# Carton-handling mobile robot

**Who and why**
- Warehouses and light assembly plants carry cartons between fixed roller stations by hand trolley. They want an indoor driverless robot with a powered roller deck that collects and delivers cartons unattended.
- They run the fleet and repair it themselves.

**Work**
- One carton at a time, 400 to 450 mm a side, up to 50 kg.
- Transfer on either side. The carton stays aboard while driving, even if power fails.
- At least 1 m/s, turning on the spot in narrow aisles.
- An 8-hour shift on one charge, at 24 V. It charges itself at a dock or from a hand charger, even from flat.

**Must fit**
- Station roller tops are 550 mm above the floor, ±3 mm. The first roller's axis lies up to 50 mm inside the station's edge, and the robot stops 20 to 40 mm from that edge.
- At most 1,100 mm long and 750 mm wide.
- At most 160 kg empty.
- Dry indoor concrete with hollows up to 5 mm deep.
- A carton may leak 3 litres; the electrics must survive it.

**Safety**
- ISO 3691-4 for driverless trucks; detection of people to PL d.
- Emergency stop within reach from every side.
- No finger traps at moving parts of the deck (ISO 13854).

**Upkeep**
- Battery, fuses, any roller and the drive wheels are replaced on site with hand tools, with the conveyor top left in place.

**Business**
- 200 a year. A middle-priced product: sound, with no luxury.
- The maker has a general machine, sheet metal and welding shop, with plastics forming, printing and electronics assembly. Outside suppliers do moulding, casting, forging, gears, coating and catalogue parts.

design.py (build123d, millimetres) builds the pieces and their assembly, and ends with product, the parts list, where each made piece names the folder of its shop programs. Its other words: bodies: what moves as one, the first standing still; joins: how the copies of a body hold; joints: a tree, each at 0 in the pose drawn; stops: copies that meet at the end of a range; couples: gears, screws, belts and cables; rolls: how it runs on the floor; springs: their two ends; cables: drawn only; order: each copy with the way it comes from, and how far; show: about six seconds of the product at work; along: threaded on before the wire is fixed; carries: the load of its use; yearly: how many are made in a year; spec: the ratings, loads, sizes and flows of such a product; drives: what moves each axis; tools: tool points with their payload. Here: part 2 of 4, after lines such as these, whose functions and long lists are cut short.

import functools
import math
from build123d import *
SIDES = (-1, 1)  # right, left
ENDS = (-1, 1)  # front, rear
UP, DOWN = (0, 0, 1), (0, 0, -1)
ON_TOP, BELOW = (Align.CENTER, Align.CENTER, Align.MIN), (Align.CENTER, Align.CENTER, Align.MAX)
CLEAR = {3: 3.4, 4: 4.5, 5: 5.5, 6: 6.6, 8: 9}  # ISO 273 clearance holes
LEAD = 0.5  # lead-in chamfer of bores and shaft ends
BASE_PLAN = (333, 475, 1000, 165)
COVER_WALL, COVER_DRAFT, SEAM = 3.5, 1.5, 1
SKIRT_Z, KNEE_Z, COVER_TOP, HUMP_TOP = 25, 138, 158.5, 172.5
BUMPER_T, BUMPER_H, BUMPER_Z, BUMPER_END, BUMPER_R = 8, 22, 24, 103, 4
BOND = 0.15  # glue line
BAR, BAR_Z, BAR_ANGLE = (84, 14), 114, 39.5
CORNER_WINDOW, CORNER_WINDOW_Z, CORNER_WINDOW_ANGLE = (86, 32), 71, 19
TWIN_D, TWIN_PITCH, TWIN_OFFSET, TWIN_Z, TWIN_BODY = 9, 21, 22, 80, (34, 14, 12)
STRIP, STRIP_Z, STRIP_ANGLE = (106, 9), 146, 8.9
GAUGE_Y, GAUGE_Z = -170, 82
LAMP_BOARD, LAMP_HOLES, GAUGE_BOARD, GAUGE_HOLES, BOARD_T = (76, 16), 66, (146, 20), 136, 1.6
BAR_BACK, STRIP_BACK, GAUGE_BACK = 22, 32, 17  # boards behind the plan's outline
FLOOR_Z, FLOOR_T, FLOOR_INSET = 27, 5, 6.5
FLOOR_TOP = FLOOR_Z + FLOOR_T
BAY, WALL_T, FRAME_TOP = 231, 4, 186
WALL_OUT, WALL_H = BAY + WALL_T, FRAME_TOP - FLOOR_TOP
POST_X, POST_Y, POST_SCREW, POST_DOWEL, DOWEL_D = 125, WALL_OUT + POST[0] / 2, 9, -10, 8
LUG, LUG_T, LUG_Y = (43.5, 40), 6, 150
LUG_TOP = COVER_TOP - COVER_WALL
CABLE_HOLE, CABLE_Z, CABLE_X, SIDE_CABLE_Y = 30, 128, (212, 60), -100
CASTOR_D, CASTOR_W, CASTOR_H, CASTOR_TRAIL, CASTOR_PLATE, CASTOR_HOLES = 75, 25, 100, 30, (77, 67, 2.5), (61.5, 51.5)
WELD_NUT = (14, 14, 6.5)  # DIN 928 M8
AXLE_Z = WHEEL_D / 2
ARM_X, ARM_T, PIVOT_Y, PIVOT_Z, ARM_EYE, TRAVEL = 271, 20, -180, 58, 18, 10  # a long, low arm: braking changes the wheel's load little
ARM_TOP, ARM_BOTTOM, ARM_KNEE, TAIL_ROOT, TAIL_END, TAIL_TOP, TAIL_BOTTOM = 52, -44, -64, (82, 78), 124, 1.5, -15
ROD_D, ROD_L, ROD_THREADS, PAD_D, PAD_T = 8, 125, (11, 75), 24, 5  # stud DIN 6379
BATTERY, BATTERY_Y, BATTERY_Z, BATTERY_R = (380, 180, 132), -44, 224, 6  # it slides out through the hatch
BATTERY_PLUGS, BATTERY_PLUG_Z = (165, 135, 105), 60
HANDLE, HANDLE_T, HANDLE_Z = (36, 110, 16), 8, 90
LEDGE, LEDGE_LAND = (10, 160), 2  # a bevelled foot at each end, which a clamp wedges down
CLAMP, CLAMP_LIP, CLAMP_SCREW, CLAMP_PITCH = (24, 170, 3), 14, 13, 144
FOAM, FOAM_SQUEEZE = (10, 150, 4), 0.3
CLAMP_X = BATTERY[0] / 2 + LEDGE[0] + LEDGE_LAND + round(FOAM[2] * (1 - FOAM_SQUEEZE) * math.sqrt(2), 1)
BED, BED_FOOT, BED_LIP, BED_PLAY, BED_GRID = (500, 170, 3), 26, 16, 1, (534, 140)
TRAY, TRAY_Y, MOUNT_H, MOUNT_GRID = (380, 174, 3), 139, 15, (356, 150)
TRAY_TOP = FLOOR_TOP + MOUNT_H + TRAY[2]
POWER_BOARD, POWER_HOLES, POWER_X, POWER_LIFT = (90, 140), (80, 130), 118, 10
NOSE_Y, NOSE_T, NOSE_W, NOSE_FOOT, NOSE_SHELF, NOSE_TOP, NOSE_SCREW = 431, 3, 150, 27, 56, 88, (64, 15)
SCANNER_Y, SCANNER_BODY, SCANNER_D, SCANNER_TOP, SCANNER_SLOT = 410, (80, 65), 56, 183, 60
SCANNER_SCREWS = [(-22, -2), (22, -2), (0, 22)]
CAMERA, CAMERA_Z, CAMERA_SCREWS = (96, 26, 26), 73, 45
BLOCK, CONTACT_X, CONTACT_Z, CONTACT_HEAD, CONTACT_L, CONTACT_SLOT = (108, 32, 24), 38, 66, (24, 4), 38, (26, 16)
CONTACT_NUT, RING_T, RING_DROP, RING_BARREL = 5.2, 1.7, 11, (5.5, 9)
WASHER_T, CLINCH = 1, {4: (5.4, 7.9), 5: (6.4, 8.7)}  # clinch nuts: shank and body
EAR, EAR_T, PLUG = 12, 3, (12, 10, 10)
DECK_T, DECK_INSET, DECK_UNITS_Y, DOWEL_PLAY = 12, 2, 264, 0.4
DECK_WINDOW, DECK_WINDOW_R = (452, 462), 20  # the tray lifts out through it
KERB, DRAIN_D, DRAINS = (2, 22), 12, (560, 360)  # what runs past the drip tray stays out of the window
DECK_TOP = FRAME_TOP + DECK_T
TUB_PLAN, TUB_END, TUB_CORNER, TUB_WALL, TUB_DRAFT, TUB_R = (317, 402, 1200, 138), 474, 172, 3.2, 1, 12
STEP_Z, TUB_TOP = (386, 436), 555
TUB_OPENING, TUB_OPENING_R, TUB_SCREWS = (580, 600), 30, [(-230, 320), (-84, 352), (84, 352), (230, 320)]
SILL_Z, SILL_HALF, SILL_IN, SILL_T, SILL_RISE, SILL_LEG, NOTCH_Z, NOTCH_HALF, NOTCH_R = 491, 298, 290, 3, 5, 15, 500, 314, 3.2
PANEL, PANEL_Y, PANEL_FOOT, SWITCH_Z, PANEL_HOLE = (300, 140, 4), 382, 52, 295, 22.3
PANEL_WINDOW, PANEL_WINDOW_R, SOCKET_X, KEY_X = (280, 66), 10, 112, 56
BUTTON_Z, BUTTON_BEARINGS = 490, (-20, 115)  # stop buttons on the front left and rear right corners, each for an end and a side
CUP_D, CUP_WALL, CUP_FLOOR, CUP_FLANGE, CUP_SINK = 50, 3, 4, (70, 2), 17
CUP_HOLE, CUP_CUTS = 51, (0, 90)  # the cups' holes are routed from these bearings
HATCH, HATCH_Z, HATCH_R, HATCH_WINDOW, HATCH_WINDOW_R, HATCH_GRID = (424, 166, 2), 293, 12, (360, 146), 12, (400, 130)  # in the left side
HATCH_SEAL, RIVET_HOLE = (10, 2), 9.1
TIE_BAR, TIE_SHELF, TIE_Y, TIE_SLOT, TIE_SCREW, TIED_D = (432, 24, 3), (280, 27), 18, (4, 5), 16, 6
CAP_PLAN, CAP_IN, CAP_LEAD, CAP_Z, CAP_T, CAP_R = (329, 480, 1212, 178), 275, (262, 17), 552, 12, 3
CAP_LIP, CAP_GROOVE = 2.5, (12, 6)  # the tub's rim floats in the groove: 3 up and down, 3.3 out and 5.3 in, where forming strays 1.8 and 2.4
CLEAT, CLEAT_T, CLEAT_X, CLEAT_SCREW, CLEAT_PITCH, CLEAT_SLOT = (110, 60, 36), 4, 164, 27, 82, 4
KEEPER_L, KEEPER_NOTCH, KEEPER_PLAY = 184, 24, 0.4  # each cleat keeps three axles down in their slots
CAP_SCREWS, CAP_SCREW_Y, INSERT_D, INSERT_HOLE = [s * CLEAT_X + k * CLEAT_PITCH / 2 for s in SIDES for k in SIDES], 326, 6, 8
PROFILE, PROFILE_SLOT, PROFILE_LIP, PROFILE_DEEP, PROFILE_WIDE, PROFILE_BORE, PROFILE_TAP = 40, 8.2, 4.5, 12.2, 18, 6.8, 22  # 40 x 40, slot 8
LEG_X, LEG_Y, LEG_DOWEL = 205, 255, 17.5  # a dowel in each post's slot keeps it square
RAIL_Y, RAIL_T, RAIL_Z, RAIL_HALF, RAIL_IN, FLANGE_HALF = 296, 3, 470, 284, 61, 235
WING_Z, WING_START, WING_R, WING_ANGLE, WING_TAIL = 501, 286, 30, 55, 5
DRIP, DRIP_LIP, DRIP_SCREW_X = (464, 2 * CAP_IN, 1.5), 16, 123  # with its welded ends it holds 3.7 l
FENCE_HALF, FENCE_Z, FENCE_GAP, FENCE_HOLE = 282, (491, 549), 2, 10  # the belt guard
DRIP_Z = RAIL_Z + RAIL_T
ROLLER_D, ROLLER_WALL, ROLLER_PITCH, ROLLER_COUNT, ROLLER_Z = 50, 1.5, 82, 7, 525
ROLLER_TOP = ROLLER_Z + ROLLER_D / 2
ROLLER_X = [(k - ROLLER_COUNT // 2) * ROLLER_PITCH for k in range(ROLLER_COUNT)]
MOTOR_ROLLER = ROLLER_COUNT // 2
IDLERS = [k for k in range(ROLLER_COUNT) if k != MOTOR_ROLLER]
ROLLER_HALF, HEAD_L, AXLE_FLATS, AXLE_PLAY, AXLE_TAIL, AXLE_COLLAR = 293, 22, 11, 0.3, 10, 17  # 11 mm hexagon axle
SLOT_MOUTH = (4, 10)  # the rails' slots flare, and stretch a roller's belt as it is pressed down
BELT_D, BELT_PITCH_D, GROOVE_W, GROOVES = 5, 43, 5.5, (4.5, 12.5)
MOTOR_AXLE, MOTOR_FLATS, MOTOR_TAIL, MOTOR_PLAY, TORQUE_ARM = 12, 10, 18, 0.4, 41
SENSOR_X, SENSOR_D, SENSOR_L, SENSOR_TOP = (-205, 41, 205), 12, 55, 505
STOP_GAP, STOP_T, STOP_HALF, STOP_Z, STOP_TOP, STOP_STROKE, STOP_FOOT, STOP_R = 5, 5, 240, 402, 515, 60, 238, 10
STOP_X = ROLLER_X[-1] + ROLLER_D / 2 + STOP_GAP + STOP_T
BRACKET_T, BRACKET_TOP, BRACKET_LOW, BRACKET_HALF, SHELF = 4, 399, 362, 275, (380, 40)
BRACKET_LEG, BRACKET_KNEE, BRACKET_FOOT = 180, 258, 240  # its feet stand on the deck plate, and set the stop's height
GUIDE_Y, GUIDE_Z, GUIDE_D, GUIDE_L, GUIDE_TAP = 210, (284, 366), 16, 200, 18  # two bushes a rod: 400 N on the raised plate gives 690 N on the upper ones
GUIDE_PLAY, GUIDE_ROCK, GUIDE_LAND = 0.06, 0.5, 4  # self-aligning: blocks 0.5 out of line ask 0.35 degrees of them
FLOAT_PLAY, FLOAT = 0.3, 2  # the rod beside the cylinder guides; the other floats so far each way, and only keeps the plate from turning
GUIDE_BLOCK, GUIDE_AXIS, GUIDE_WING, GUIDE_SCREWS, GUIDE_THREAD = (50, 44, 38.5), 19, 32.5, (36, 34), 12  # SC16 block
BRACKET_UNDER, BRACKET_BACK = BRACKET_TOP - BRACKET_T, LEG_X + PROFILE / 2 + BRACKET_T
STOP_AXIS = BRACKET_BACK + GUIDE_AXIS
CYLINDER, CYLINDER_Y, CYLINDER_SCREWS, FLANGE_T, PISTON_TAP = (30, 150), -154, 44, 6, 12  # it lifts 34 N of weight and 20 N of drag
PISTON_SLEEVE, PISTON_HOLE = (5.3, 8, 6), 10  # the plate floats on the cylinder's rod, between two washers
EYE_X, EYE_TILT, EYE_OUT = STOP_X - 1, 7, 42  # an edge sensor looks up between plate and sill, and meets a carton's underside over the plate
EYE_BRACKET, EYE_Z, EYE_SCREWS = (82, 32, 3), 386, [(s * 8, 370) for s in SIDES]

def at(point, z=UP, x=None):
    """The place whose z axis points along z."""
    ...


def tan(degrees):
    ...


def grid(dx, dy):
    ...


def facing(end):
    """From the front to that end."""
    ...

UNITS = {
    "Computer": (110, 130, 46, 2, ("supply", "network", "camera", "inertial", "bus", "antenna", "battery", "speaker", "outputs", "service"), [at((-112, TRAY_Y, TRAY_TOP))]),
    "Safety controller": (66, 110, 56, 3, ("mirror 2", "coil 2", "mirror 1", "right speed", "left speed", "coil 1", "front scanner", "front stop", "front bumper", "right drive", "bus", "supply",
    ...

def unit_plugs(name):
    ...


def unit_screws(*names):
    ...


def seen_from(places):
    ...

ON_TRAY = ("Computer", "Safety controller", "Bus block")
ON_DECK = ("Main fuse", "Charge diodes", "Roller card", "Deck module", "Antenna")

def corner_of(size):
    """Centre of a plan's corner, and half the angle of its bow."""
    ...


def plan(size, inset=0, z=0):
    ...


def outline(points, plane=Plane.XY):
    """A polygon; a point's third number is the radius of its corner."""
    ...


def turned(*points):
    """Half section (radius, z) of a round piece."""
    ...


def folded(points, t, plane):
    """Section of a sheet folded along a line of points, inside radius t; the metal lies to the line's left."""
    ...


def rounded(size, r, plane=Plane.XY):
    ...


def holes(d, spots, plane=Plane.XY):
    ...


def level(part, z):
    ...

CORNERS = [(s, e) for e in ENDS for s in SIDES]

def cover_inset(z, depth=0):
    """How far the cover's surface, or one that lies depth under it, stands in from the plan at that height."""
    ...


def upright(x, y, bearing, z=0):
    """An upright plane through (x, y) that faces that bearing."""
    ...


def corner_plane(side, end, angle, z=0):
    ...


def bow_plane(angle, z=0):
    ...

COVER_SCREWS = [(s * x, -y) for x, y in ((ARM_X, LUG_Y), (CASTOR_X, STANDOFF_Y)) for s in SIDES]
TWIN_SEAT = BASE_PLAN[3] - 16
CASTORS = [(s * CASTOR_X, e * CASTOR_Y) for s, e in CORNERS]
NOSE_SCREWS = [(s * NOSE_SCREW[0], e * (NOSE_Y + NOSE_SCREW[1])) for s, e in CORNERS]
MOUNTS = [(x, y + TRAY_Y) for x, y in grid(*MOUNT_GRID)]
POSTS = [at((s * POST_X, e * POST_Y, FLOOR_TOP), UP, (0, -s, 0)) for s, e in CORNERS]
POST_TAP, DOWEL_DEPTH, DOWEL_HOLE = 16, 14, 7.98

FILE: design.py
def make_drop_pad():
    with BuildPart() as pad:
        Cylinder(PAD_D / 2, PAD_T, align=ON_TOP)
        Hole(ROD_D / 2 - 0.2)
    return pad.part


BUMP_H = LUG_TOP - LUG_T - AXLE_Z - ARM_TOP - TRAVEL


def make_bump_stop():
    with BuildPart() as stop:
        revolve(turned((0, -LUG_T), (2.5, -LUG_T), (2.5, 0), (7.5, 0), (7.5, BUMP_H, 5), (0, BUMP_H)), Axis.Z)
    return stop.part


# ---------------------------------------------------------------- electrics of the base

def make_battery():
    end, foot = BATTERY[0] / 2, BATTERY[0] / 2 + LEDGE[0]
    half = [(foot, 0), (foot, LEDGE_LAND), (end, LEDGE_LAND + LEDGE[0])]
    with BuildPart() as battery:
        Box(*BATTERY, align=ON_TOP)
        fillet(battery.edges(), BATTERY_R)
        with BuildSketch(Plane.XY.offset(HANDLE_Z)):  # a handle at each end
            RectangleRounded(2 * (end + HANDLE[0]), HANDLE[1], 2 * HANDLE_T)
            RectangleRounded(2 * (end + HANDLE[0] - HANDLE_T), HANDLE[1] - 2 * HANDLE_T, HANDLE_T, mode=Mode.SUBTRACT)
        extrude(amount=HANDLE[2])
        extrude(outline([*half, *[(-x, z) for x, z in half[::-1]]], Plane.XZ), amount=LEDGE[1] / 2, both=True)
        with Locations(*[(x, BATTERY[1] / 2, BATTERY_PLUG_Z) for x in BATTERY_PLUGS]):
            Box(16, 2 * PLUG[2], 14)
    return battery.part


def make_clamp_foam():
    with BuildPart() as foam:
        Box(*FOAM, align=ON_TOP)
    return foam.part


CLAMP_HOLES = [(CLAMP_SCREW, e * CLAMP_PITCH / 2) for e in ENDS]
BED_SCREWS = [(x, y + BATTERY_Y) for x, y in grid(*BED_GRID)]


def make_battery_clamp():
    """Origin under its bend; x points away from the battery."""
    foot, width, t = CLAMP
    with BuildPart() as clamp:
        extrude(folded([(-CLAMP_LIP, CLAMP_LIP), (0, 0), (foot, 0)], t, Plane.XZ), amount=width / 2, both=True)
        extrude(holes(CLEAR[5], CLAMP_HOLES), amount=t, mode=Mode.SUBTRACT)
    return clamp.part


def make_battery_bed():
    """It bridges the deck's window, level with the hatch, and its lips guide the battery. Origin in the middle of its top."""
    (length, width, t), sole, lip = BED, DECK_TOP - BATTERY_Z, BATTERY[1] / 2 + BED_PLAY + BED[2]
    leg = [(length / 2 - t, -t), (length / 2 - t, sole), (length / 2 + BED_FOOT, sole)]
    with BuildPart() as bed:
        extrude(folded([*[(-x, z) for x, z in leg[::-1]], *leg], t, Plane.XZ), amount=width / 2, both=True)
        extrude(folded([(-lip, BED_LIP), (-lip, -t), (lip, -t), (lip, BED_LIP)], t, Plane.YZ), amount=BATTERY[0] / 2, both=True)
        for d, spots in ((CLEAR[5], grid(*BED_GRID)), (CLINCH[5][0], grid(2 * (CLAMP_X + CLAMP_SCREW), CLAMP_PITCH))):
            extrude(holes(d, spots), amount=sole, mode=Mode.SUBTRACT)
    return bed.part


POWER_SCREWS = [(x + POWER_X, y + TRAY_Y) for x, y in grid(*POWER_HOLES)]


def make_electronics_tray():
    with BuildPart() as tray:
        extrude(rounded(TRAY, 8), amount=TRAY[2])
        for d, spots in ((CLEAR[4], MOUNTS), (CLINCH[4][0], seen_from(unit_screws(*ON_TRAY))), (3, POWER_SCREWS)):
            extrude(holes(d, [(x, y - TRAY_Y) for x, y in spots]), amount=TRAY[2], mode=Mode.SUBTRACT)
    return tray.part


def make_tray_mount():
    with BuildPart() as mount:
        revolve(turned((0, -FLOOR_T), (2, -FLOOR_T), (2, 0), (7.5, 0), (7.5, MOUNT_H), (2, MOUNT_H), (2, MOUNT_H - 6), (0, MOUNT_H - 6)), Axis.Z)
    return mount.part


def make_unit(name):
    """A cased unit with two mounting ears and its keyed plugs on top."""
    w, l, h = UNITS[name][:3]
    with BuildPart() as unit:
        extrude(rounded((w, l), 3), amount=h)
        extrude(rounded((w - 8, l + 2 * EAR), 3), amount=EAR_T)
        extrude(holes(CLEAR[4], [(0, e * (l + EAR) / 2) for e in ENDS]), amount=EAR_T, mode=Mode.SUBTRACT)
        if name in ("Computer", "Servo drive", "Converter"):  # cooling fins
            with Locations(*[(s * (w / 2 - 3 - 4 * k), 0, h) for s in SIDES for k in range(1, 4)]):
                Box(2, 2 * l, 12, mode=Mode.SUBTRACT)
        with Locations(*unit_plugs(name).values()):
            Box(*PLUG, align=ON_TOP)
    return unit.part


CAMERA_HOLES, CONTACTS = [(s * CAMERA_SCREWS / 2, 0) for s in SIDES], [(k * CONTACT_X, 0) for k in (-1, 0, 1)]  # plus, pilot, minus
BLOCK_HOLES, CAMERA_PLUG = [(x, CAMERA_Z - CONTACT_Z) for x, _ in CAMERA_HOLES], (-CONTACT_X, CONTACT_Z - CAMERA_Z)


def make_nose_bracket():
    """Carries a scanner, and under it the camera or the charging block. Origin at the foot of its front face."""
    top, front = NOSE_TOP - FLOOR_TOP - NOSE_T, Plane.XZ
    with BuildPart() as bracket:
        extrude(folded([(-NOSE_FOOT, 0), (NOSE_T, 0), (NOSE_T, top), (NOSE_SHELF, top)], NOSE_T, Plane.YZ), amount=NOSE_W / 2, both=True)
        extrude(holes(CLEAR[5], [(s * NOSE_SCREW[0], -NOSE_SCREW[1]) for s in SIDES]), amount=NOSE_T, mode=Mode.SUBTRACT)
        extrude(holes(CLEAR[4], [(x, y + NOSE_Y - SCANNER_Y) for x, y in SCANNER_SCREWS], Plane.XY.offset(top)), amount=NOSE_T, mode=Mode.SUBTRACT)
        extrude(holes(CLEAR[4], [(x, CAMERA_Z - FLOOR_TOP) for x, _ in CAMERA_HOLES], front), amount=-NOSE_T, mode=Mode.SUBTRACT)
        with BuildSketch(front):
            with Locations(*[(x, CONTACT_Z - FLOOR_TOP - (CONTACT_SLOT[0] - CONTACT_SLOT[1]) / 2) for x, _ in CONTACTS]):
                SlotOverall(*CONTACT_SLOT, rotation=90)
        extrude(amount=-NOSE_T, mode=Mode.SUBTRACT)
    return bracket.part


SCANNER_PLUGS, SCANNER_PLUG_Z = (-14, 14), 43


def make_scanner():
    size, h = SCANNER_BODY
    r, top = SCANNER_D / 2, SCANNER_TOP - NOSE_TOP
    with BuildPart() as scanner:
        extrude(rounded((size, size), 8), amount=h)
        revolve(turned((0, h), (r, h), (r, h + 10), (r - 3, h + 11), (r - 1, top - 4), (r, top - 4), (r, top, 2), (0, top)), Axis.Z)
        extrude(holes(14, [(x, SCANNER_PLUG_Z) for x in SCANNER_PLUGS], Plane.XZ), amount=-size / 2 - PLUG[2])
        extrude(holes(4, SCANNER_SCREWS), amount=8, mode=Mode.SUBTRACT)
    return scanner.part


def make_camera():
    with BuildPart() as camera:
        extrude(rounded(CAMERA, 8), amount=CAMERA[2])
        extrude(holes(12, [(-32, 0), (-8, 0), (12, 0), (32, 0)], Plane.XY.offset(CAMERA[2])), amount=-1.5, mode=Mode.SUBTRACT)
        extrude(holes(4, CAMERA_HOLES), amount=8, mode=Mode.SUBTRACT)
        extrude(holes(11, [CAMERA_PLUG]), amount=-PLUG[2])
    return camera.part


BLOCK_TAP = 12


def make_charging_block():
    with BuildPart() as block:
        Box(*BLOCK, align=ON_TOP)
        extrude(holes(6.2, CONTACTS), amount=BLOCK[2], mode=Mode.SUBTRACT)
        extrude(holes(4, BLOCK_HOLES), amount=BLOCK_TAP, mode=Mode.SUBTRACT)
        extrude(holes(3.3, BLOCK_HOLES), amount=BLOCK_TAP + 3, mode=Mode.SUBTRACT)
    return block.part


def make_charging_contact():
    r, h = CONTACT_HEAD[0] / 2, CONTACT_HEAD[1]
    with BuildPart() as contact:
        revolve(turned((0, -CONTACT_L), (2.3, -CONTACT_L), (3, 0.7 - CONTACT_L), (3, 0), (r, 0), (r, h), (0, h)), Axis.Z)
    return contact.part


def make_ring_terminal():
    d, length = RING_BARREL
    with BuildPart() as terminal:
        with BuildSketch():
            Circle(5)
            Rectangle(d + 1, RING_DROP + d / 2 + 0.2, align=(Align.CENTER, Align.MIN))
            Circle(3.2, mode=Mode.SUBTRACT)
        extrude(amount=RING_T)
        with Locations((0, RING_DROP, RING_T)):
            Cylinder(d / 2, length, align=ON_TOP)
    return terminal.part


def make_grommet():
    r, lip = CABLE_HOLE / 2 - 0.1, 2
    with BuildPart() as grommet:
        revolve(turned((r - 1.5, lip, 0.5), (r + 2.5, lip, 1), (r + 2.5, 0), (r, 0), (r, -WALL_T), (r + 0.7, -WALL_T), (r - 0.5, -WALL_T - 3), (r - 1.5, -WALL_T - 3)), Axis.Z)
    return grommet.part


# ---------------------------------------------------------------- top module

LEGS = [(s * LEG_X, e * LEG_Y) for s, e in CORNERS]
TUB_HOLES = [(x, e * y) for e in ENDS for x, y in TUB_SCREWS]
DECK_SCREWS = seen_from([p * Pos(0, POST_SCREW) for p in POSTS])
DOWELS = seen_from([p * Pos(0, POST_DOWEL) for p in POSTS[::3]])
LEG_DOWELS = [(s * (LEG_X - LEG_DOWEL), e * LEG_Y) for s, e in CORNERS]


def make_deck_plate():
    with BuildPart() as plate:
        extrude(plan(TUB_PLAN, DECK_INSET), amount=DECK_T)
        extrude(rounded(DECK_WINDOW, DECK_WINDOW_R), amount=DECK_T, mode=Mode.SUBTRACT)
        for d, spots in ((CLEAR[8], LEGS + DECK_SCREWS), (DOWEL_D + DOWEL_PLAY, DOWELS), (DOWEL_HOLE, LEG_DOWELS), (DRAIN_D, grid(*DRAINS)), (5, TUB_HOLES + BED_SCREWS), (4, seen_from(unit_screws(*ON_DECK)))):
            extrude(holes(d, spots), amount=DECK_T, mode=Mode.SUBTRACT)
    return plate.part


def band(size, r, width, height):
    """A closed strip round a rounded rectangle; inside it, if its width is negative."""
    small, large = sorted((0, width))
    with BuildPart() as strip:
        for grow, mode in ((large, Mode.ADD), (small, Mode.SUBTRACT)):
            extrude(rounded([v + 2 * grow for v in size], r + grow), amount=height, mode=mode)
    return strip.part


def make_kerb_strip():
    return band(DECK_WINDOW, DECK_WINDOW_R, -KERB[0], KERB[1])


def profile_points():
    """Outline of the T-slot profile."""
    r, slot, wide, lip, floor = PROFILE / 2, PROFILE_SLOT / 2, PROFILE_WIDE / 2, PROFILE / 2 - PROFILE_LIP, PROFILE / 2 - PROFILE_DEEP
    half = [(r - 2.5, r), (slot, r), (slot, lip), (wide, lip), (wide, floor + 4), (wide - 4, floor)]
    side = [(r - 0.7, r - 0.7), *half, *[(-x, y) for x, y in half[::-1]]]
    return [(x * c - y * s, x * s + y * c) for c, s in ((1, 0), (0, 1), (-1, 0), (0, -1)) for x, y in side]


LEG_L = RAIL_Z - DECK_TOP


def make_deck_post():
    with BuildPart() as post:
        extrude(outline(profile_points()), amount=LEG_L, dir=UP)
        Hole(PROFILE_BORE / 2)
        with Locations((0, 0, 0), (0, 0, LEG_L)):
            Cylinder(4, 2 * PROFILE_TAP, mode=Mode.SUBTRACT)
    return post.part


def make_slot_nut():
    half = [(3.9, 1.2), (3.9, 0), (6.75, 0), (6.75, -4), (4.35, -6.4)]
    with BuildPart() as nut:
        extrude(outline([*half, *[(-y, z) for y, z in half[::-1]]], Plane.YZ.offset(-8)), amount=22, dir=(1, 0, 0))
        Hole(3)
        with Locations((11.5, 0, PROFILE_LIP - PROFILE_DEEP + 1.75)):  # a sprung ball keeps it where it is put
            Sphere(1.75)
    return nut.part


def tub_size(z, share):
    """The tub's plan at that height, that share of the way from its lower to its upper shape."""
    a, b, bow, corner = (v + (z - DECK_TOP) * tan(TUB_DRAFT) for v in TUB_PLAN)
    rest = (TUB_TOP - z) * tan(TUB_DRAFT)
    return a, b + share * (TUB_END - rest - b), bow, corner + share * (TUB_CORNER - rest - corner)


@functools.cache
def tub_body(depth=0, top=TUB_TOP):
    """The tub's outer body, or the one that lies depth under it. Its ends step out in an S."""
    rise, sections = STEP_Z[1] - STEP_Z[0], []
    for u in (k / 16 for k in range(17)):
        z = STEP_Z[0] + u * rise
        lean = math.atan(6 * u * (1 - u) * (tub_size(z, 1)[1] - tub_size(z, 0)[1]) / rise) / 2
        wall = 2 * depth / (1 + math.cos(lean))
        sections.append(plan(tub_size(z, u * u * (3 - 2 * u)), wall * math.cos(lean), z + wall * math.sin(lean)))
    floor = DECK_TOP + depth
    with BuildPart() as body:
        loft([plan(tub_size(floor, 0), depth, floor), sections[0]], ruled=True)
        fillet(level(body.part, floor), TUB_R - depth)
        loft(sections, clean=False)
        loft([sections[-1], plan(tub_size(top, 1), depth, top)], ruled=True, clean=False)
    return body.part


def tub_notch():
    """Where the cartons pass, seen from the side."""
    steps = [(NOTCH_HALF, TUB_TOP + 10), (NOTCH_HALF, NOTCH_Z, NOTCH_R), (SILL_HALF, NOTCH_Z), (SILL_HALF, SILL_Z, NOTCH_R)]
    return outline([*steps, *[(-p[0], *p[1:]) for p in steps[::-1]]], Plane.YZ)


CUP_X, CUP_Y, _ = corner_of(tub_size(BUTTON_Z, 1))
CUP_R = tub_size(BUTTON_Z, 1)[3]
CUP_PLANES = [upright(-e * CUP_X, e * CUP_Y, bearing, BUTTON_Z) for e, bearing in zip(ENDS, BUTTON_BEARINGS)]
CUP_CUT_PLANES = [upright(*tuple(p.offset(CUP_R - TUB_WALL).origin)[:2], cut, BUTTON_Z) for p, cut in zip(CUP_PLANES, CUP_CUTS)]
HATCH_PLANE = upright(tub_size(HATCH_Z, 0)[0], 0, 0, HATCH_Z)


def hatch_openings():
    return [rounded(HATCH_WINDOW, HATCH_WINDOW_R, HATCH_PLANE), *[holes(RIVET_HOLE, [p], HATCH_PLANE) for p in grid(*HATCH_GRID)]]


def make_tub():
    floor, rear = Plane.XY.offset(DECK_TOP), upright(0, TUB_END, 90, SWITCH_Z)
    with BuildPart() as tub:
        add(tub_body(), clean=False)
        add(tub_body(TUB_WALL, TUB_TOP + 15), mode=Mode.SUBTRACT, clean=False)
        extrude(rounded(TUB_OPENING, TUB_OPENING_R, floor), amount=TUB_R, mode=Mode.SUBTRACT, clean=False)
        extrude(holes(CLEAR[6], TUB_HOLES, floor), amount=TUB_R, mode=Mode.SUBTRACT, clean=False)
        extrude(tub_notch(), amount=TUB_END, both=True, mode=Mode.SUBTRACT, clean=False)
        extrude(rounded(PANEL_WINDOW, PANEL_WINDOW_R, rear), amount=-TUB_END / 2, mode=Mode.SUBTRACT, clean=False)
        for opening in hatch_openings() + [holes(CUP_HOLE, [(0, 0)], p) for p in CUP_CUT_PLANES]:
            extrude(opening, amount=CUP_D / 2, both=True, mode=Mode.SUBTRACT, clean=False)
    return tub.part


def make_hatch():
    """Behind it lie the battery, the main fuse, and the window over the electrics with their plug-in fuses."""
    with BuildPart() as hatch:
        extrude(rounded(HATCH, HATCH_R), amount=HATCH[2])
        extrude(holes(CLEAR[6], grid(*HATCH_GRID)), amount=HATCH[2], mode=Mode.SUBTRACT)
    return hatch.part


def make_hatch_seal():
    return band(HATCH_WINDOW, HATCH_WINDOW_R, *HATCH_SEAL)


RIVET_NUT_D = 6  # thread
RIVET_NUT_BODY = 8.9  # body diameter
RIVET_NUT_HEAD = 13  # head diameter
RIVET_NUT_HT = 1.5  # head thickness
RIVET_NUT_L = 18  # whole length before setting
RIVET_NUT_TL = 6.5  # threaded length, at the far end
RIVET_NUT_NECK = 7.2  # bore of the thin-walled neck


def make_rivet_nut_nut():  # drawn before its neck is folded
    with BuildPart() as nut:
        Cylinder(RIVET_NUT_HEAD / 2, RIVET_NUT_HT, align=(Align.CENTER, Align.CENTER, Align.MIN))
        Cylinder(RIVET_NUT_BODY / 2, RIVET_NUT_L - RIVET_NUT_HT, align=(Align.CENTER, Align.CENTER, Align.MAX))
        chamfer(nut.faces().sort_by(Axis.Z)[0].edges(), 0.4)
        with Locations((0, 0, (RIVET_NUT_HT - RIVET_NUT_L) / 2 - 0.3)):
            with PolarLocations(RIVET_NUT_BODY / 2, 24):  # straight knurl
                Box(0.3, 0.06 * RIVET_NUT_BODY, RIVET_NUT_L - RIVET_NUT_HT - 0.6, mode=Mode.SUBTRACT)
        Cylinder(RIVET_NUT_D / 2, 3 * RIVET_NUT_L, mode=Mode.SUBTRACT)
        with Locations((0, 0, RIVET_NUT_HT - RIVET_NUT_L + RIVET_NUT_TL)):  # the neck that folds
            Cylinder(RIVET_NUT_NECK / 2, RIVET_NUT_L, align=(Align.CENTER, Align.CENTER, Align.MIN), mode=Mode.SUBTRACT)
    return nut.part


def make_button_cup():
    """The yellow field of a stop button, in the tub's corner: z points out from the centre of that round, y up."""
    def layer(inner, outer):
        return Rot(0, -30, 0) * outline([(CUP_R + d + k * CUP_D * tan(TUB_DRAFT), k * CUP_D) for d, k in ((inner, -1), (outer, -1), (outer, 1), (inner, 1))], Plane.ZY)
    seat = Plane.XY.offset(CUP_R - CUP_SINK)
    with BuildPart() as flange:
        revolve(layer(BOND, BOND + CUP_FLANGE[1]), Axis.Y, 60)
        extrude(holes(CUP_FLANGE[0], [(0, 0)], seat), amount=CUP_D, mode=Mode.INTERSECT)
    with BuildPart() as cup:
        revolve(layer(-CUP_D, BOND + CUP_FLANGE[1] / 2), Axis.Y, 60)
        extrude(holes(CUP_D, [(0, 0)], seat.offset(-CUP_FLOOR)), amount=CUP_D, mode=Mode.INTERSECT)
        add(flange.part)
        extrude(holes(CUP_D - 2 * CUP_WALL, [(0, 0)], seat), amount=CUP_D, mode=Mode.SUBTRACT)
        extrude(holes(PANEL_HOLE, [(0, 0)], seat), amount=-CUP_FLOOR, mode=Mode.SUBTRACT)
    return cup.part


SILL_X = tub_size(SILL_Z, 1)[0]


def sill_points():
    """Section of the sill, from the outer corner of the tub's cut edge."""
    leg, lip, lean = -TUB_WALL - 0.4, SILL_IN - SILL_X, SILL_LEG * tan(TUB_DRAFT)
    return [(0, 0), (0, SILL_T - 1.2), (-1.2, SILL_T), (lip, SILL_T + SILL_RISE), (lip, SILL_RISE), (leg - SILL_T, 0.8), (leg - SILL_T - lean, -SILL_LEG), (leg - lean, -SILL_LEG), (leg, 0)]


SILL_L = 2 * SILL_HALF - 7


def make_sill():
    with BuildPart() as sill:
        extrude(outline(sill_points()), amount=SILL_L / 2, both=True)
    return sill.part


SWITCHES = (-SOCKET_X, -KEY_X, 0, KEY_X, SOCKET_X)
TUB_FLOOR = DECK_TOP + TUB_WALL


def make_switch_panel():
    w, h, t = PANEL
    with BuildPart() as panel:
        extrude(folded([(-PANEL_FOOT, 0), (0, 0), (0, h)], t, Plane.YZ), amount=w / 2, both=True)
        extrude(holes(PANEL_HOLE, [(x, SWITCH_Z - TUB_FLOOR) for x in SWITCHES], Plane.XZ), amount=t, mode=Mode.SUBTRACT)
        extrude(holes(CLEAR[5], [(x, y - PANEL_Y) for x, y in TUB_SCREWS[1:3]]), amount=t, mode=Mode.SUBTRACT)
    return panel.part


SWITCH_NECK, NUT_START, SWITCH_DEEP, BUTTON_TRAVEL, ISOLATOR, ISOLATOR_DEEP = 13, 2, 47, 5, (48, 48), 60
TERMINALS = {"service": (-SOCKET_X, SWITCH_DEEP), "key": (-KEY_X + 5, SWITCH_DEEP), "battery": (-12, ISOLATOR_DEEP), "bus": (12, ISOLATOR_DEEP),
             "release": (KEY_X - 5, SWITCH_DEEP), "charge": (SOCKET_X, SWITCH_DEEP)}  # x, and how far behind the panel's face


def make_switch_body(kind):
    """The part of a 22 mm control that goes through the panel from the front."""
    with BuildPart() as body:
        revolve(turned((0, -SWITCH_NECK), (11, -SWITCH_NECK), (11, 0), (14.75, 0), (14.75, 11, 1.2), (0, 11)), Axis.Z)
        with Locations((0, 0, 11)):
            if kind == "stop":
                Cylinder(9.15, 12, mode=Mode.SUBTRACT)
            elif kind == "button":
                Cylinder(10, 3)
            else:
                Box(*((2.5, 20, 18) if kind == "key" else (8, 28, 13)), align=ON_TOP)
    return body.part


def make_panel_socket():
    with BuildPart() as body:
        revolve(turned((0, -SWITCH_DEEP), (10, -SWITCH_DEEP), (10, -SWITCH_NECK), (11, -SWITCH_NECK), (11, 0), (14.75, 0), (14.75, 4, 1.2), (0, 4)), Axis.Z)
        Box(14, 12, 2 * SWITCH_NECK, mode=Mode.SUBTRACT)
    return body.part


def make_stop_head():
    with BuildPart() as head:
        revolve(turned((0, 10.2), (9, 10.2), (9, 20), (20, 20, 1.5), (20, 39, 9.5), (0, 39)), Axis.Z)
    return head.part


def make_switch_nut():
    with BuildPart() as nut:
        revolve(turned((11, -NUT_START), (14.5, -NUT_START), (14.5, -NUT_START - 6), (11, -NUT_START - 6)), Axis.Z)
    return nut.part


def make_switch_contacts():
    with BuildPart() as contacts:
        extrude(rounded((29.5, 29.5), 2, Plane.XY.offset(-SWITCH_NECK)), amount=-6)
        with Locations((-5, 0, -SWITCH_NECK - 6), (5, 0, -SWITCH_NECK - 6)):
            Box(9.7, 38, SWITCH_DEEP - SWITCH_NECK - 6, align=BELOW)
    return contacts.part


def make_isolator_contacts():
    with BuildPart() as contacts:
        extrude(rounded(ISOLATOR, 5, Plane.XY.offset(-SWITCH_NECK)), amount=SWITCH_NECK - ISOLATOR_DEEP)
    return contacts.part


def make_tie_bar():
    """It spans the rear posts, and the panel's cables are tied to it. Origin on the shelf, over the outer face."""
    w, h, t = TIE_BAR
    with BuildPart() as bar:
        extrude(folded([(TIE_SHELF[1], 0), (0, 0), (0, -h)], t, Plane.YZ), amount=TIE_SHELF[0] / 2, both=True)
        with Locations((0, t / 2, -2 * t)):
            Box(w, t, h - 2 * t, align=BELOW)
        extrude(holes(CLEAR[6], [(s * LEG_X, -TIE_SCREW) for s in SIDES], Plane.XZ), amount=-t, mode=Mode.SUBTRACT)
        with Locations(*[(x + s * (TIED_D + TIE_SLOT[0]) / 2, TIE_Y) for x, _ in TERMINALS.values() for s in SIDES]):
            Box(*TIE_SLOT, t, align=BELOW, mode=Mode.SUBTRACT)
    return bar.part


def make_cable_tie():
    r, t, strap = TIED_D / 2, TIE_BAR[2], 1.2
    with BuildPart() as tie:
        with BuildSketch(Plane.XZ):
            for grow, mode in ((strap, Mode.ADD), (0, Mode.SUBTRACT)):
                with Locations((0, r)):
                    Circle(r + grow, mode=mode)
                    Rectangle(2 * (r + grow), r + t + grow, align=(Align.CENTER, Align.MAX), mode=mode)
        extrude(amount=1.8, both=True)
        with Locations((0, 0, -t - strap)):
            Box(6.4, 6.2, 3.4, align=BELOW)
    return tie.part


def make_rail():
    """Origin in the face toward the rollers, at the height of its underside; y points away from them."""
    t, h, web = RAIL_T, CAP_Z - RAIL_Z, Plane.XZ
    turn = math.radians(WING_ANGLE)
    with BuildPart() as rail:
        extrude(folded([(-RAIL_IN, 0), (t, 0), (t, h)], t, Plane.YZ), amount=FLANGE_HALF, both=True)
        with Locations((0, t / 2, h)):
            Box(2 * RAIL_HALF, t, h - 2 * t, align=BELOW)
        with BuildSketch(Plane.XY.offset(WING_Z - RAIL_Z)):  # the wings follow the caps' round corners
            with BuildLine():
                tip = [Vector(WING_START + r * math.sin(turn), t + WING_R - r * math.cos(turn)) for r in (WING_R + t, WING_R)]
                tail = Vector(math.cos(turn), math.sin(turn)) * WING_TAIL
                Polyline((WING_START, t), (RAIL_HALF, t), (RAIL_HALF, 0), (WING_START, 0))
                RadiusArc((WING_START, 0), tip[0], -WING_R - t)
                Polyline(tip[0], tip[0] + tail, tip[1] + tail, tip[1])
                RadiusArc(tip[1], (WING_START, t), WING_R)
            make_face()
            mirror(about=Plane.YZ)
        extrude(amount=CAP_Z - WING_Z)
        z = ROLLER_Z - RAIL_Z
        for d, spots in ((MOTOR_AXLE + MOTOR_PLAY, [(0, z)]), (CLEAR[6], [(TORQUE_ARM, z)]), (CLEAR[5], [(x, h - CLEAT_SCREW) for x in CAP_SCREWS])):
            extrude(holes(d, spots, web), amount=-t, mode=Mode.SUBTRACT)
        with BuildSketch(web):  # the rollers drop into open slots
            with Locations(*[(ROLLER_X[k], z) for k in IDLERS]):
                RegularPolygon((AXLE_FLATS + AXLE_PLAY) / 2, 6, major_radius=False, rotation=30)
            for k, x in enumerate(ROLLER_X):
                w = (AXLE_FLATS + AXLE_PLAY if k in IDLERS else MOTOR_AXLE + MOTOR_PLAY) / 2
                half = [(w, z), (w, h - SLOT_MOUTH[1]), (w + SLOT_MOUTH[0], h)]
                add(outline([*[(x + u, v) for u, v in half], *[(x - u, v) for u, v in half[::-1]]]))
        extrude(amount=-t, mode=Mode.SUBTRACT)
        for d, x in ((CLEAR[8], LEG_X), (CLINCH[5][0], DRIP_SCREW_X)):
            extrude(holes(d, [(s * x, LEG_Y - RAIL_Y) for s in SIDES]), amount=t, mode=Mode.SUBTRACT)
    return rail.part


DRIP_SCREWS = grid(2 * DRIP_SCREW_X, 2 * LEG_Y)


def make_drip_tray():
    w, l, t = DRIP
    with BuildPart() as tray:
        extrude(folded([(-w / 2, DRIP_LIP), (-w / 2, 0), (w / 2, 0), (w / 2, DRIP_LIP)], t, Plane.XZ), amount=l / 2, both=True)
        for d, spots in ((CLEAR[8], LEGS), (CLEAR[5], DRIP_SCREWS), (SENSOR_D + 0.3, [(x, 0) for x in SENSOR_X])):
            extrude(holes(d, spots), amount=t, mode=Mode.SUBTRACT)
    return tray.part


def make_tray_end():
    with BuildPart() as end:
        Box(DRIP[0], DRIP_LIP, DRIP[2], align=(Align.CENTER, Align.MIN, Align.MIN))
    return end.part

FENCE_HOLES = [(x, CAP_Z - CLEAT_SCREW - DRIP_Z) for x in CAP_SCREWS]  # for the cleats' screws


def make_belt_guard():
    """It closes the drip tray's front, and with the cap keeps fingers from the belts; the rollers lift out of its slots. Origin in the middle of its lower edge."""
    low, top, axes = (z - DRIP_Z for z in (*FENCE_Z, ROLLER_Z))
    half = [(DRIP[0] / 2, 0), (DRIP[0] / 2, low), (FENCE_HALF, low, 3), (FENCE_HALF, top, 3)]
    with BuildPart() as guard:
        with BuildSketch():
            add(outline([*half, *[(-p[0], *p[1:]) for p in half[::-1]]]))
            with Locations(*[(x, axes) for x in ROLLER_X]):
                Circle(ROLLER_D / 2 + FENCE_GAP, mode=Mode.SUBTRACT)
                Rectangle(ROLLER_D + 2 * FENCE_GAP, ROLLER_D, align=(Align.CENTER, Align.MIN), mode=Mode.SUBTRACT)
            with Locations(*FENCE_HOLES):
                Circle(FENCE_HOLE / 2, mode=Mode.SUBTRACT)
        extrude(amount=DRIP[2])
    return guard.part


def make_load_sensor():
    with BuildPart() as sensor:
        Cylinder(SENSOR_D / 2, SENSOR_L, align=BELOW)
        chamfer(sensor.edges().filter_by(GeomType.CIRCLE), 0.6)
    return sensor.part


def groove(z):
    return Plane.XZ * Pos(BELT_PITCH_D / 2 - BELT_D / 2 + GROOVE_W, z) * rounded((2 * GROOVE_W, GROOVE_W), GROOVE_W / 2)


def journal_section(end, play):
    """The still part of an idler's bearing, with the collar that keeps it off the rail."""
    r, race, inner, outer = AXLE_COLLAR / 2 + play, AXLE_COLLAR / 2 + 3 + play, ROLLER_HALF - HEAD_L, RAIL_Y - AXLE_PLAY
    half = [(0, inner), (r, inner), (r, inner + 8 - play), (race, inner + 8 - play), (race, inner + 16 + play), (r, inner + 16 + play), (r, outer), (0, outer)]
    return turned(*[(x, end * z) for x, z in half])


def make_roller_tube():
    with BuildPart() as tube:
        Cylinder(ROLLER_D / 2, 2 * ROLLER_HALF)
        Cylinder(ROLLER_D / 2 - ROLLER_WALL, 2 * (ROLLER_HALF - HEAD_L), mode=Mode.SUBTRACT)
        for end in ENDS:
            revolve(journal_section(end, 0.05), Axis.Z, mode=Mode.SUBTRACT)
        for z in GROOVES:
            revolve(groove(z - ROLLER_HALF), Axis.Z, mode=Mode.SUBTRACT)
    return tube.part


def make_roller_axle():
    """Its flats slide down the rails' slots."""
    with BuildPart() as axle:
        with BuildSketch():
            RegularPolygon(AXLE_FLATS / 2, 6, major_radius=False, rotation=30)
        extrude(amount=RAIL_Y + AXLE_TAIL, both=True)
        chamfer(axle.edges().filter_by(Axis.Z, reverse=True), 2 * LEAD)
        for end in ENDS:
            revolve(journal_section(end, 0), Axis.Z)
    return axle.part


def make_ring(bore, outside, width):
    with BuildPart() as ring:
        Cylinder(outside / 2, width, align=ON_TOP)
        Hole(bore / 2)
    return ring.part


def motor_section(play):
    r, core = 8 + play, 21 + play
    return turned((0, -RAIL_Y), (r - LEAD, -RAIL_Y), (r, LEAD - RAIL_Y), (r, 20 - play), (core, 20 - play), (core, 260 + play), (r, 260 + play), (r, RAIL_Y - LEAD), (r - LEAD, RAIL_Y), (0, RAIL_Y))


def make_motor_roller_tube():
    with BuildPart() as tube:
        Cylinder(ROLLER_D / 2, 2 * ROLLER_HALF)
        revolve(motor_section(0.05), Axis.Z, mode=Mode.SUBTRACT)
        for z in GROOVES:
            revolve(groove(z - ROLLER_HALF), Axis.Z, mode=Mode.SUBTRACT)
    return tube.part


def make_motor_roller_stator():
    with BuildPart() as stator:
        revolve(motor_section(0), Axis.Z)
        Cylinder(MOTOR_AXLE / 2, 2 * (RAIL_Y + MOTOR_TAIL))
        with Locations(*[(0, s * (MOTOR_FLATS / 2 + 2), RAIL_Y + RAIL_T - 1) for s in SIDES]):
            Box(MOTOR_AXLE, 4, MOTOR_TAIL, align=ON_TOP, mode=Mode.SUBTRACT)
    return stator.part


def make_torque_plate():
    with BuildPart() as plate:
        extrude(Pos(TORQUE_ARM / 2 - 1, 0) * rounded((TORQUE_ARM + 26, 26), 6), amount=RAIL_T)
        with BuildSketch():
            Circle((MOTOR_AXLE + MOTOR_PLAY) / 2)
            Rectangle(2 * MOTOR_AXLE, MOTOR_FLATS + MOTOR_PLAY, mode=Mode.INTERSECT)
            with Locations((TORQUE_ARM, 0)):
                Circle(CLEAR[6] / 2)
        extrude(amount=RAIL_T, mode=Mode.SUBTRACT)
    return plate.part


def make_belt():
    r = BELT_PITCH_D / 2
    with BuildPart() as belt:
        with BuildLine() as middle:
            Line((0, r), (ROLLER_PITCH, r))
            ThreePointArc((ROLLER_PITCH, r), (ROLLER_PITCH + r, 0), (ROLLER_PITCH, -r))
            Line((ROLLER_PITCH, -r), (0, -r))
            ThreePointArc((0, -r), (-r, 0), (0, r))
        with BuildSketch(Plane(origin=(0, r, 0), z_dir=(1, 0, 0))):
            Circle(BELT_D / 2)
        sweep(path=middle.wire())
    return belt.part


def cap_outline(inset=0):
    """The rear cap seen from above; its inner edge opens out, to lead a carton in."""
    a, far = CAP_PLAN[0], 2 * CAP_PLAN[1]
    flare = CAP_LEAD[1] / (a - CAP_LEAD[0])
    edge = [(CAP_LEAD[0], CAP_IN, 80), (far, CAP_IN + (far - CAP_LEAD[0]) * flare), (far, far)]
    with BuildSketch() as cap:
        add(plan(CAP_PLAN, inset))
        add(outline([*edge, *[(-p[0], *p[1:]) for p in edge[::-1]]]), mode=Mode.INTERSECT)
        for pick in (0, -1):
            fillet(cap.vertices().sort_by(Axis.X)[pick], 18)
    return cap.sketch


def groove_line():
    """The middle of the groove for the tub's rim, from one notch to the other: points, each with the radius of the arc that ends there."""
    _, b, bow, corner = (v - CAP_LIP - CAP_GROOVE[0] / 2 for v in CAP_PLAN)
    cx, cy, turn = corner_of(CAP_PLAN)
    x, jx, jy = cx + math.sqrt(corner ** 2 - (NOTCH_HALF - 1 - cy) ** 2), bow * math.sin(turn), b - bow + bow * math.cos(turn)
    return [(-x, NOTCH_HALF - 1), (-jx, jy, corner), (jx, jy, bow), (x, NOTCH_HALF - 1, corner)]


def make_cap():
    with BuildPart() as cap:
        extrude(cap_outline(), amount=CAP_T)
        fillet(cap.edges().group_by(Axis.Z)[-1], CAP_R)
        with BuildSketch():
            with BuildLine(mode=Mode.PRIVATE) as middle:
                for start, end in zip(groove_line(), groove_line()[1:]):
                    RadiusArc(start[:2], end[:2], end[2])
            SlotArc(middle.wire(), CAP_GROOVE[0])
        extrude(amount=CAP_GROOVE[1], dir=UP, mode=Mode.SUBTRACT)
        extrude(holes(INSERT_D, [(x, CAP_SCREW_Y) for x in CAP_SCREWS]), amount=INSERT_HOLE, mode=Mode.SUBTRACT)
    return cap.part


CLEAT_HOLES = [(k * CLEAT_PITCH / 2, -CLEAT_SCREW) for k in SIDES]


def make_cap_cleat():
    """Origin where the cap's underside meets the rail's outer face. Its screws are reached between the rollers."""
    (w, foot, h), t = CLEAT, CLEAT_T
    keeper = round(CAP_Z - ROLLER_Z - AXLE_FLATS * tan(30) - KEEPER_PLAY, 1)
    with BuildPart() as cleat:
        extrude(folded([(foot, 0), (0, 0), (0, -h)], t, Plane.YZ), amount=w / 2, both=True)
        with Locations((0, t / 2, -keeper)):
            Box(KEEPER_L, t, keeper - 2 * t, align=ON_TOP)
            Box(KEEPER_NOTCH, t, h, align=BELOW, mode=Mode.SUBTRACT)
        with BuildSketch():
            with Locations(*[(x, CAP_SCREW_Y - RAIL_Y - RAIL_T) for x, _ in CLEAT_HOLES]):
                SlotCenterToCenter(CLEAT_SLOT, CLEAR[5], rotation=90)
        extrude(amount=-t, mode=Mode.SUBTRACT)
        extrude(holes(5, CLEAT_HOLES, Plane.XZ), amount=-t, mode=Mode.SUBTRACT)
    return cleat.part


def make_insert():
    with BuildPart() as insert:
        Cylinder(INSERT_D / 2, 6, align=BELOW)
        Hole(2.5)
    return insert.part


STOP_RODS, PISTON, CYLINDER_HOLES = [(0, e * GUIDE_Y) for e in ENDS], [(0, CYLINDER_Y)], [(0, e * CYLINDER_SCREWS / 2) for e in ENDS]
BRACKET_HOLES = [(e * LEG_Y, z) for e in ENDS for z in GUIDE_Z]
GUIDE_HOLES = [(e * GUIDE_Y + y, middle + z) for e in ENDS for middle in GUIDE_Z for y, z in grid(*GUIDE_SCREWS)]


def make_stop_bracket():
    """Origin midway between the rods, in the face that the cylinder seats on; x points outward."""
    t, back = BRACKET_T, -GUIDE_AXIS
    low, knee, sole = (z - BRACKET_UNDER for z in (BRACKET_LOW, BRACKET_KNEE, DECK_TOP))
    half = [(BRACKET_HALF, -t), (BRACKET_HALF, sole), (BRACKET_FOOT, sole), (BRACKET_FOOT, knee, 6), (BRACKET_LEG, knee, 6), (BRACKET_LEG, low, 8)]
    with BuildPart() as bracket:
        extrude(folded([(back, low), (back, 0), (back + SHELF[1], 0)], t, Plane.XZ), amount=SHELF[0] / 2, both=True)
        extrude(outline([*half, *[(-p[0], *p[1:]) for p in half[::-1]]], Plane.YZ.offset(back)), amount=t, dir=(-1, 0, 0))
        for d, spots in ((12, PISTON), (4, [(x, y + CYLINDER_Y) for x, y in CYLINDER_HOLES])):
            extrude(holes(d, spots), amount=t, mode=Mode.SUBTRACT)
        for d, spots in ((CLEAR[6], BRACKET_HOLES), (CLEAR[5], GUIDE_HOLES), (CLEAR[4], EYE_SCREWS)):
            extrude(holes(d, [(y, z - BRACKET_UNDER) for y, z in spots], Plane.YZ.offset(back)), amount=-t, mode=Mode.SUBTRACT)
    return bracket.part


def make_stop_plate():
    out = STOP_X - STOP_AXIS
    with BuildPart() as plate:
        extrude(folded([(STOP_FOOT - STOP_AXIS, 0), (out, 0), (out, STOP_TOP - STOP_Z)], STOP_T, Plane.XZ), amount=STOP_HALF, both=True)
        fillet(plate.edges().filter_by(Axis.X).group_by(Axis.Z)[-1], STOP_R)
        for d, spots in ((CLEAR[8], STOP_RODS), (PISTON_HOLE, PISTON)):
            extrude(holes(d, spots), amount=STOP_T, mode=Mode.SUBTRACT)
    return plate.part


def make_stop_rod():
    r = GUIDE_D / 2
    with BuildPart() as rod:
        revolve(turned((0, -GUIDE_L), (r - 1, -GUIDE_L), (r, 1 - GUIDE_L), (r, -LEAD), (r - LEAD, 0), (4, 0), (4, -GUIDE_TAP), (3.4, -GUIDE_TAP), (3.4, -GUIDE_TAP - 4), (0, -GUIDE_TAP - 4)), Axis.Z)
    return rod.part


def housed_bush(play, sideways):
    """It seats on z = 0, and its rod runs along y. The room in which its liner rocks and floats is drawn as the bore"""
    w, l, h = GUIDE_BLOCK
    half = [(w / 2, 0), (w / 2, GUIDE_WING), (12.6, GUIDE_WING), (9.8, h)]
    r, flare = (GUIDE_D + play) / 2, l / 2 * tan(GUIDE_ROCK)
    bore = [(r + flare, -l / 2), (r, -GUIDE_LAND / 2), (r, GUIDE_LAND / 2), (r + flare, l / 2)]
    with BuildPart() as bush:
        extrude(outline([*half, *[(-x, z) for x, z in half[::-1]]], Plane.XZ), amount=l / 2, both=True)
        for x in sorted({-sideways, sideways}):
            revolve(at((x, 0, GUIDE_AXIS), (0, 1, 0)) * turned((0, -l / 2), *bore, (0, l / 2)), Axis((x, 0, GUIDE_AXIS), (0, 1, 0)), mode=Mode.SUBTRACT)
        if sideways:
            extrude(outline([(k * y, GUIDE_AXIS + k * q) for k in SIDES for q, y in bore], Plane.YZ), amount=sideways, both=True, mode=Mode.SUBTRACT)
        for d, deep in ((4.3, h), (5, GUIDE_THREAD)):
            extrude(holes(d, grid(*GUIDE_SCREWS)), amount=deep, mode=Mode.SUBTRACT)
    return bush.part


def make_guide_bush():
    return housed_bush(GUIDE_PLAY, 0)


def make_floating_bush():
    return housed_bush(FLOAT_PLAY, FLOAT)


EYE_ROOT = BRACKET_BACK + EYE_BRACKET[2]
EYE_ARM = Rot(0, -EYE_TILT, 0)
EYE_SEAT = EYE_ARM * Pos(Plane(EYE_ARM).to_local_coords(Vector(EYE_X - EYE_ROOT, 0, ROLLER_TOP - EYE_Z)).X, 0)


def make_sensor_bracket():
    """Origin in the corner under its arm; x points outward."""
    length, width, t = EYE_BRACKET
    tip = (EYE_ARM * Pos(length, 0)).position
    with BuildPart() as bracket:
        extrude(folded([(0, BRACKET_LOW - EYE_Z), (0, 0), (tip.X, tip.Z)], t, Plane.XZ), amount=width / 2, both=True)
        extrude(holes(SENSOR_D + 0.3, [(0, 0)], Plane(EYE_SEAT)), amount=t, mode=Mode.SUBTRACT)
        extrude(holes(4, [(y, z - EYE_Z) for y, z in EYE_SCREWS], Plane.YZ), amount=-t, mode=Mode.SUBTRACT)
    return bracket.part


PISTON_Z, PISTON_TOP, CYLINDER_PLUG_Z = -12 - STOP_STROKE, STOP_Z - WASHER_T - BRACKET_UNDER, 15 - CYLINDER[1]


def make_cylinder_case():
    size, length = CYLINDER
    with BuildPart() as case:
        extrude(rounded((size, size), 4), amount=-length)
        extrude(rounded((size, CYLINDER_SCREWS + 14), 4), amount=-FLANGE_T)
        extrude(holes(10, [(0, CYLINDER_PLUG_Z)], Plane.YZ), amount=-size / 2 - PLUG[2])
        extrude(holes(CLEAR[4], CYLINDER_HOLES), amount=-FLANGE_T, mode=Mode.SUBTRACT)
        revolve(turned((0, 0), (5.03, 0), (5.03, PISTON_Z + STOP_STROKE), (9.03, PISTON_Z + STOP_STROKE), (9.03, PISTON_Z - 15), (0, PISTON_Z - 15)), Axis.Z, mode=Mode.SUBTRACT)
    return case.part


def make_cylinder_rod():
    top = PISTON_TOP
    with BuildPart() as rod:
        revolve(turned((2.5, top), (5, top), (5, PISTON_Z), (9, PISTON_Z), (9, PISTON_Z - 15), (0, PISTON_Z - 15), (0, top - PISTON_TAP), (2.5, top - PISTON_TAP)), Axis.Z)
    return rod.part


# ---------------------------------------------------------------- standard parts

@functools.cache
def make_screw(standard, d, length):
    r, tip = d / 2, min(0.12 * d, 0.6)
    shank = [(0, -length), (r - tip, -length), (r, tip - length)]
    if standard == "ISO4762":
        head = {4: 7, 5: 8.5, 6: 10, 8: 13}[d] / 2
        top, points = d, [(r, 0), (head, 0), (head, 0.9 * d), (head - 0.1 * d, d)]
    elif standard == "ISO10642":
        top, points = 0, [(r, -0.62 * d), (1.12 * d, 0)]
    elif standard == "ISO4017":
        top, points = 0, [(r, 0)]
    else:
        head = {2.9: 5.5, 3: 5.7, 4: 7.6, 5: 9.5, 6: 10.5, 8: 14}[d] / 2
        top = 2.4 if standard == "TAPPING" else 0.55 * d
        points = [(r, 0), (head, 0), (head, 0.15 * top), (0.8 * head, 0.6 * top), (0.45 * head, top)]
    with BuildPart() as screw:
        revolve(turned(*shank, *points, (0, top)), Axis.Z)
        with BuildSketch(Plane.XY.offset(top)):
            RegularPolygon({"ISO4017": 0.8, "ISO4762": 0.4}.get(standard, 0.3) * d, 6, major_radius=False)
        if standard == "ISO4017":
            extrude(amount=0.7 * d)
        else:
            extrude(amount=-0.35 * d, mode=Mode.SUBTRACT)
    return screw.part


@functools.cache
def make_nut(d, flats, height):
    with BuildPart() as nut:
        with BuildSketch():
            RegularPolygon(flats / 2, 6, major_radius=False)
        extrude(amount=height)
        Hole(d / 2)
    return nut.part


def make_lock_nut():
    with BuildPart() as nut:
        with BuildSketch():
            RegularPolygon(13 / 2, 6, major_radius=False)
        extrude(amount=6.8)
        revolve(turned((0, 0), (6, 0), (6, 9.5, 1), (0, 9.5)), Axis.Z)
        Hole(4)
    return nut.part


def make_weld_nut():
    with BuildPart() as nut:
        Box(*WELD_NUT, align=ON_TOP)
        Hole(4)
    return nut.part


def make_clinch_nut(d):
    shank, body = CLINCH[d]
    with BuildPart() as nut:
        revolve(turned((d / 2, -0.9), (shank / 2, -0.9), (shank / 2, 0), (body / 2, 0), (body / 2, 2), (d / 2, 2)), Axis.Z)
    return nut.part


def make_standoff(d, flats, height, stud):
    with BuildPart() as standoff:
        with BuildSketch():
            RegularPolygon(flats / 2, 6, major_radius=False)
        extrude(amount=height)
        Cylinder(d / 2, stud, align=BELOW)
        with Locations((0, 0, height)):
            Cylinder(d / 2, 2 * d, align=BELOW, mode=Mode.SUBTRACT)
    return standoff.part


def make_dowel(d, length):
    with BuildPart() as dowel:
        Cylinder(d / 2, length, align=ON_TOP)
        chamfer(dowel.edges().filter_by(GeomType.CIRCLE), d / 10)
    return dowel.part


# ---------------------------------------------------------------- places

def spots(places, points, z=0, flip=False):
    """The points (x, y) at height z in each of the places; flipped, a screw there comes from below."""
    return [p * at((*q, z), DOWN if flip else UP) for p in places for q in points]


def hub(x):
    """On the wheels' axis, x from the middle, looking outward."""
    return [at((s * x, 0, AXLE_Z), (s, 0, 0)) for s in SIDES]


HOME, MIDDLE = [Location()], [(0, 0)]
ARMS = [at((s * ARM_X, 0, AXLE_Z), (1, 0, 0)) for s in SIDES]
PIVOTS = [at((s * WALL_OUT, PIVOT_Y, PIVOT_Z), (s, 0, 0), (0, 1, 0)) for s in SIDES]
CASTOR_SEATS = [at((x, y, CASTOR_H), UP, (math.copysign(1, y), 0, 0)) for x, y in CASTORS]
CASTOR_FORKS = [at((x, y, CASTOR_H), UP, (0, -1, 0)) for x, y in CASTORS]
NOSES = [facing(e) * Pos(0, -NOSE_Y, FLOOR_TOP) for e in ENDS]
NOSE_FACES = [p * at((0, 0, CAMERA_Z - FLOOR_TOP), (0, -1, 0)) for p in NOSES]
SCANNERS = [facing(e) * Pos(0, -SCANNER_Y, NOSE_TOP) for e in ENDS]
DOCK = NOSE_FACES[1] * Pos(0, CONTACT_Z - CAMERA_Z)
BUMPERS = [facing(e) * Pos(0, 0, BUMPER_Z) for e in ENDS]
BARS = [Location(corner_plane(s, e, BAR_ANGLE, BAR_Z)) for s, e in CORNERS]
WINDOWS = [Location(corner_plane(s, e, CORNER_WINDOW_ANGLE, CORNER_WINDOW_Z)) for s, e in CORNERS]
TWINS = [p * Pos(s * e * TWIN_OFFSET, TWIN_Z - CORNER_WINDOW_Z, TWIN_SEAT) for p, (s, e) in zip(WINDOWS, CORNERS)]
STRIPS = [Location(bow_plane(s * STRIP_ANGLE, STRIP_Z)) for s in SIDES]
GAUGES = [Location(upright(s * (BASE_PLAN[0] - cover_inset(GAUGE_Z)), GAUGE_Y, 90 - 90 * s, GAUGE_Z)) * Rot(-COVER_DRAFT, 0, 0) for s in SIDES]
LAMP_BOARDS = [p * Pos(0, 0, BASE_PLAN[3] - BAR_BACK - BOARD_T) for p in BARS] + [p * Pos(0, 0, BASE_PLAN[2] - STRIP_BACK - BOARD_T) for p in STRIPS]
GAUGE_BOARDS = [p * Pos(0, 0, -GAUGE_BACK - BOARD_T) for p in GAUGES]
POWER_BOARD_AT = Pos(POWER_X, TRAY_Y, TRAY_TOP + POWER_LIFT)
GROMMETS = [*[at((s * CABLE_X[0], -WALL_OUT, CABLE_Z), (0, -1, 0)) for s in SIDES], *[at((s * CABLE_X[1], WALL_OUT, CABLE_Z), (0, 1, 0)) for s in SIDES],
            *[at((s * WALL_OUT, SIDE_CABLE_Y, CABLE_Z), (s, 0, 0)) for s in SIDES]]
STOPS = [at((s * STOP_AXIS, 0, BRACKET_UNDER), UP, (s, 0, 0)) for s in SIDES]
RAILS = [at((0, e * RAIL_Y, RAIL_Z), UP, (e, 0, 0)) for e in ENDS]
CAPS = [at((0, 0, CAP_Z), UP, (e, 0, 0)) for e in ENDS]
ROLLERS = [at((x, 0, ROLLER_Z), (0, 1, 0)) for x in ROLLER_X]
IDLE = [ROLLERS[k] for k in IDLERS]
TRAY_ENDS = [at((0, e * DRIP[1] / 2, DRIP_Z), (0, e, 0), (-e, 0, 0)) for e in ENDS]
CONTROLS = [at((x, PANEL_Y, SWITCH_Z), (0, 1, 0)) for x in SWITCHES]
CONTROL_NUTS = spots(CONTROLS, MIDDLE, NUT_START - PANEL[2])
CUPS = [Location(p) for p in CUP_PLANES]
BUTTONS = spots(CUPS, MIDDLE, CUP_R - CUP_SINK)
HATCH_AT = Location(HATCH_PLANE) * Rot(TUB_DRAFT, 0, 0)
TORQUE_AT = ROLLERS[MOTOR_ROLLER] * Pos(0, 0, RAIL_Y + RAIL_T)
SENSORS = [(x, 0) for x in SENSOR_X]
GUIDES, FLOATERS = ([p * at((-GUIDE_AXIS, y, z - BRACKET_UNDER), (1, 0, 0)) for p in STOPS for z in GUIDE_Z] for _, y in STOP_RODS)
CYLINDERS = spots(STOPS, PISTON)
EYE_BRACKETS = [p * Pos(EYE_ROOT - STOP_AXIS, 0, EYE_Z - BRACKET_UNDER) for p in STOPS]
EYES = [p * EYE_SEAT for p in EYE_BRACKETS]
BATTERY_AT = Pos(0, BATTERY_Y, BATTERY_Z)
CLAMPS = [BATTERY_AT * at((s * CLAMP_X, 0, 0), UP, (s, 0, 0)) for s in SIDES]
CLEATS = [p * Pos(s * CLEAT_X, RAIL_Y + RAIL_T) for p in CAPS for s in SIDES]
TIE_BAR_AT = Pos(0, LEG_Y - PROFILE / 2 - TIE_BAR[2], SWITCH_Z - TIED_D / 2)
TIE_SEATS = [TIE_BAR_AT * at((s * LEG_X, 0, -TIE_SCREW), (0, -1, 0), UP) for s in SIDES]
CLAMP_SEATS, NOSE_SEATS = spots(CLAMPS, CLAMP_HOLES, CLAMP[2]), spots(HOME, NOSE_SCREWS, FLOOR_TOP + NOSE_T)
COVER_SEATS = spots([facing(e) for e in ENDS], COVER_SCREWS, COVER_TOP)
UNDER_PANEL = [(x, y) for x, y in TUB_HOLES if y > 0 and abs(x) < PANEL[0] / 2]
TUB_SEATS = spots(HOME, [p for p in TUB_HOLES if p not in UNDER_PANEL], TUB_FLOOR)
DRIP_TOP = DRIP_Z + DRIP[2]

# Screws: standard, size, length, places. Every machine screw has a polyamide locking patch (DIN 267-28), which its name leaves out
SCREWS = {
    "Castor screw": ("ISO7380", 8, 16, spots(CASTOR_SEATS, grid(*CASTOR_HOLES), -CASTOR_PLATE[2], True)),
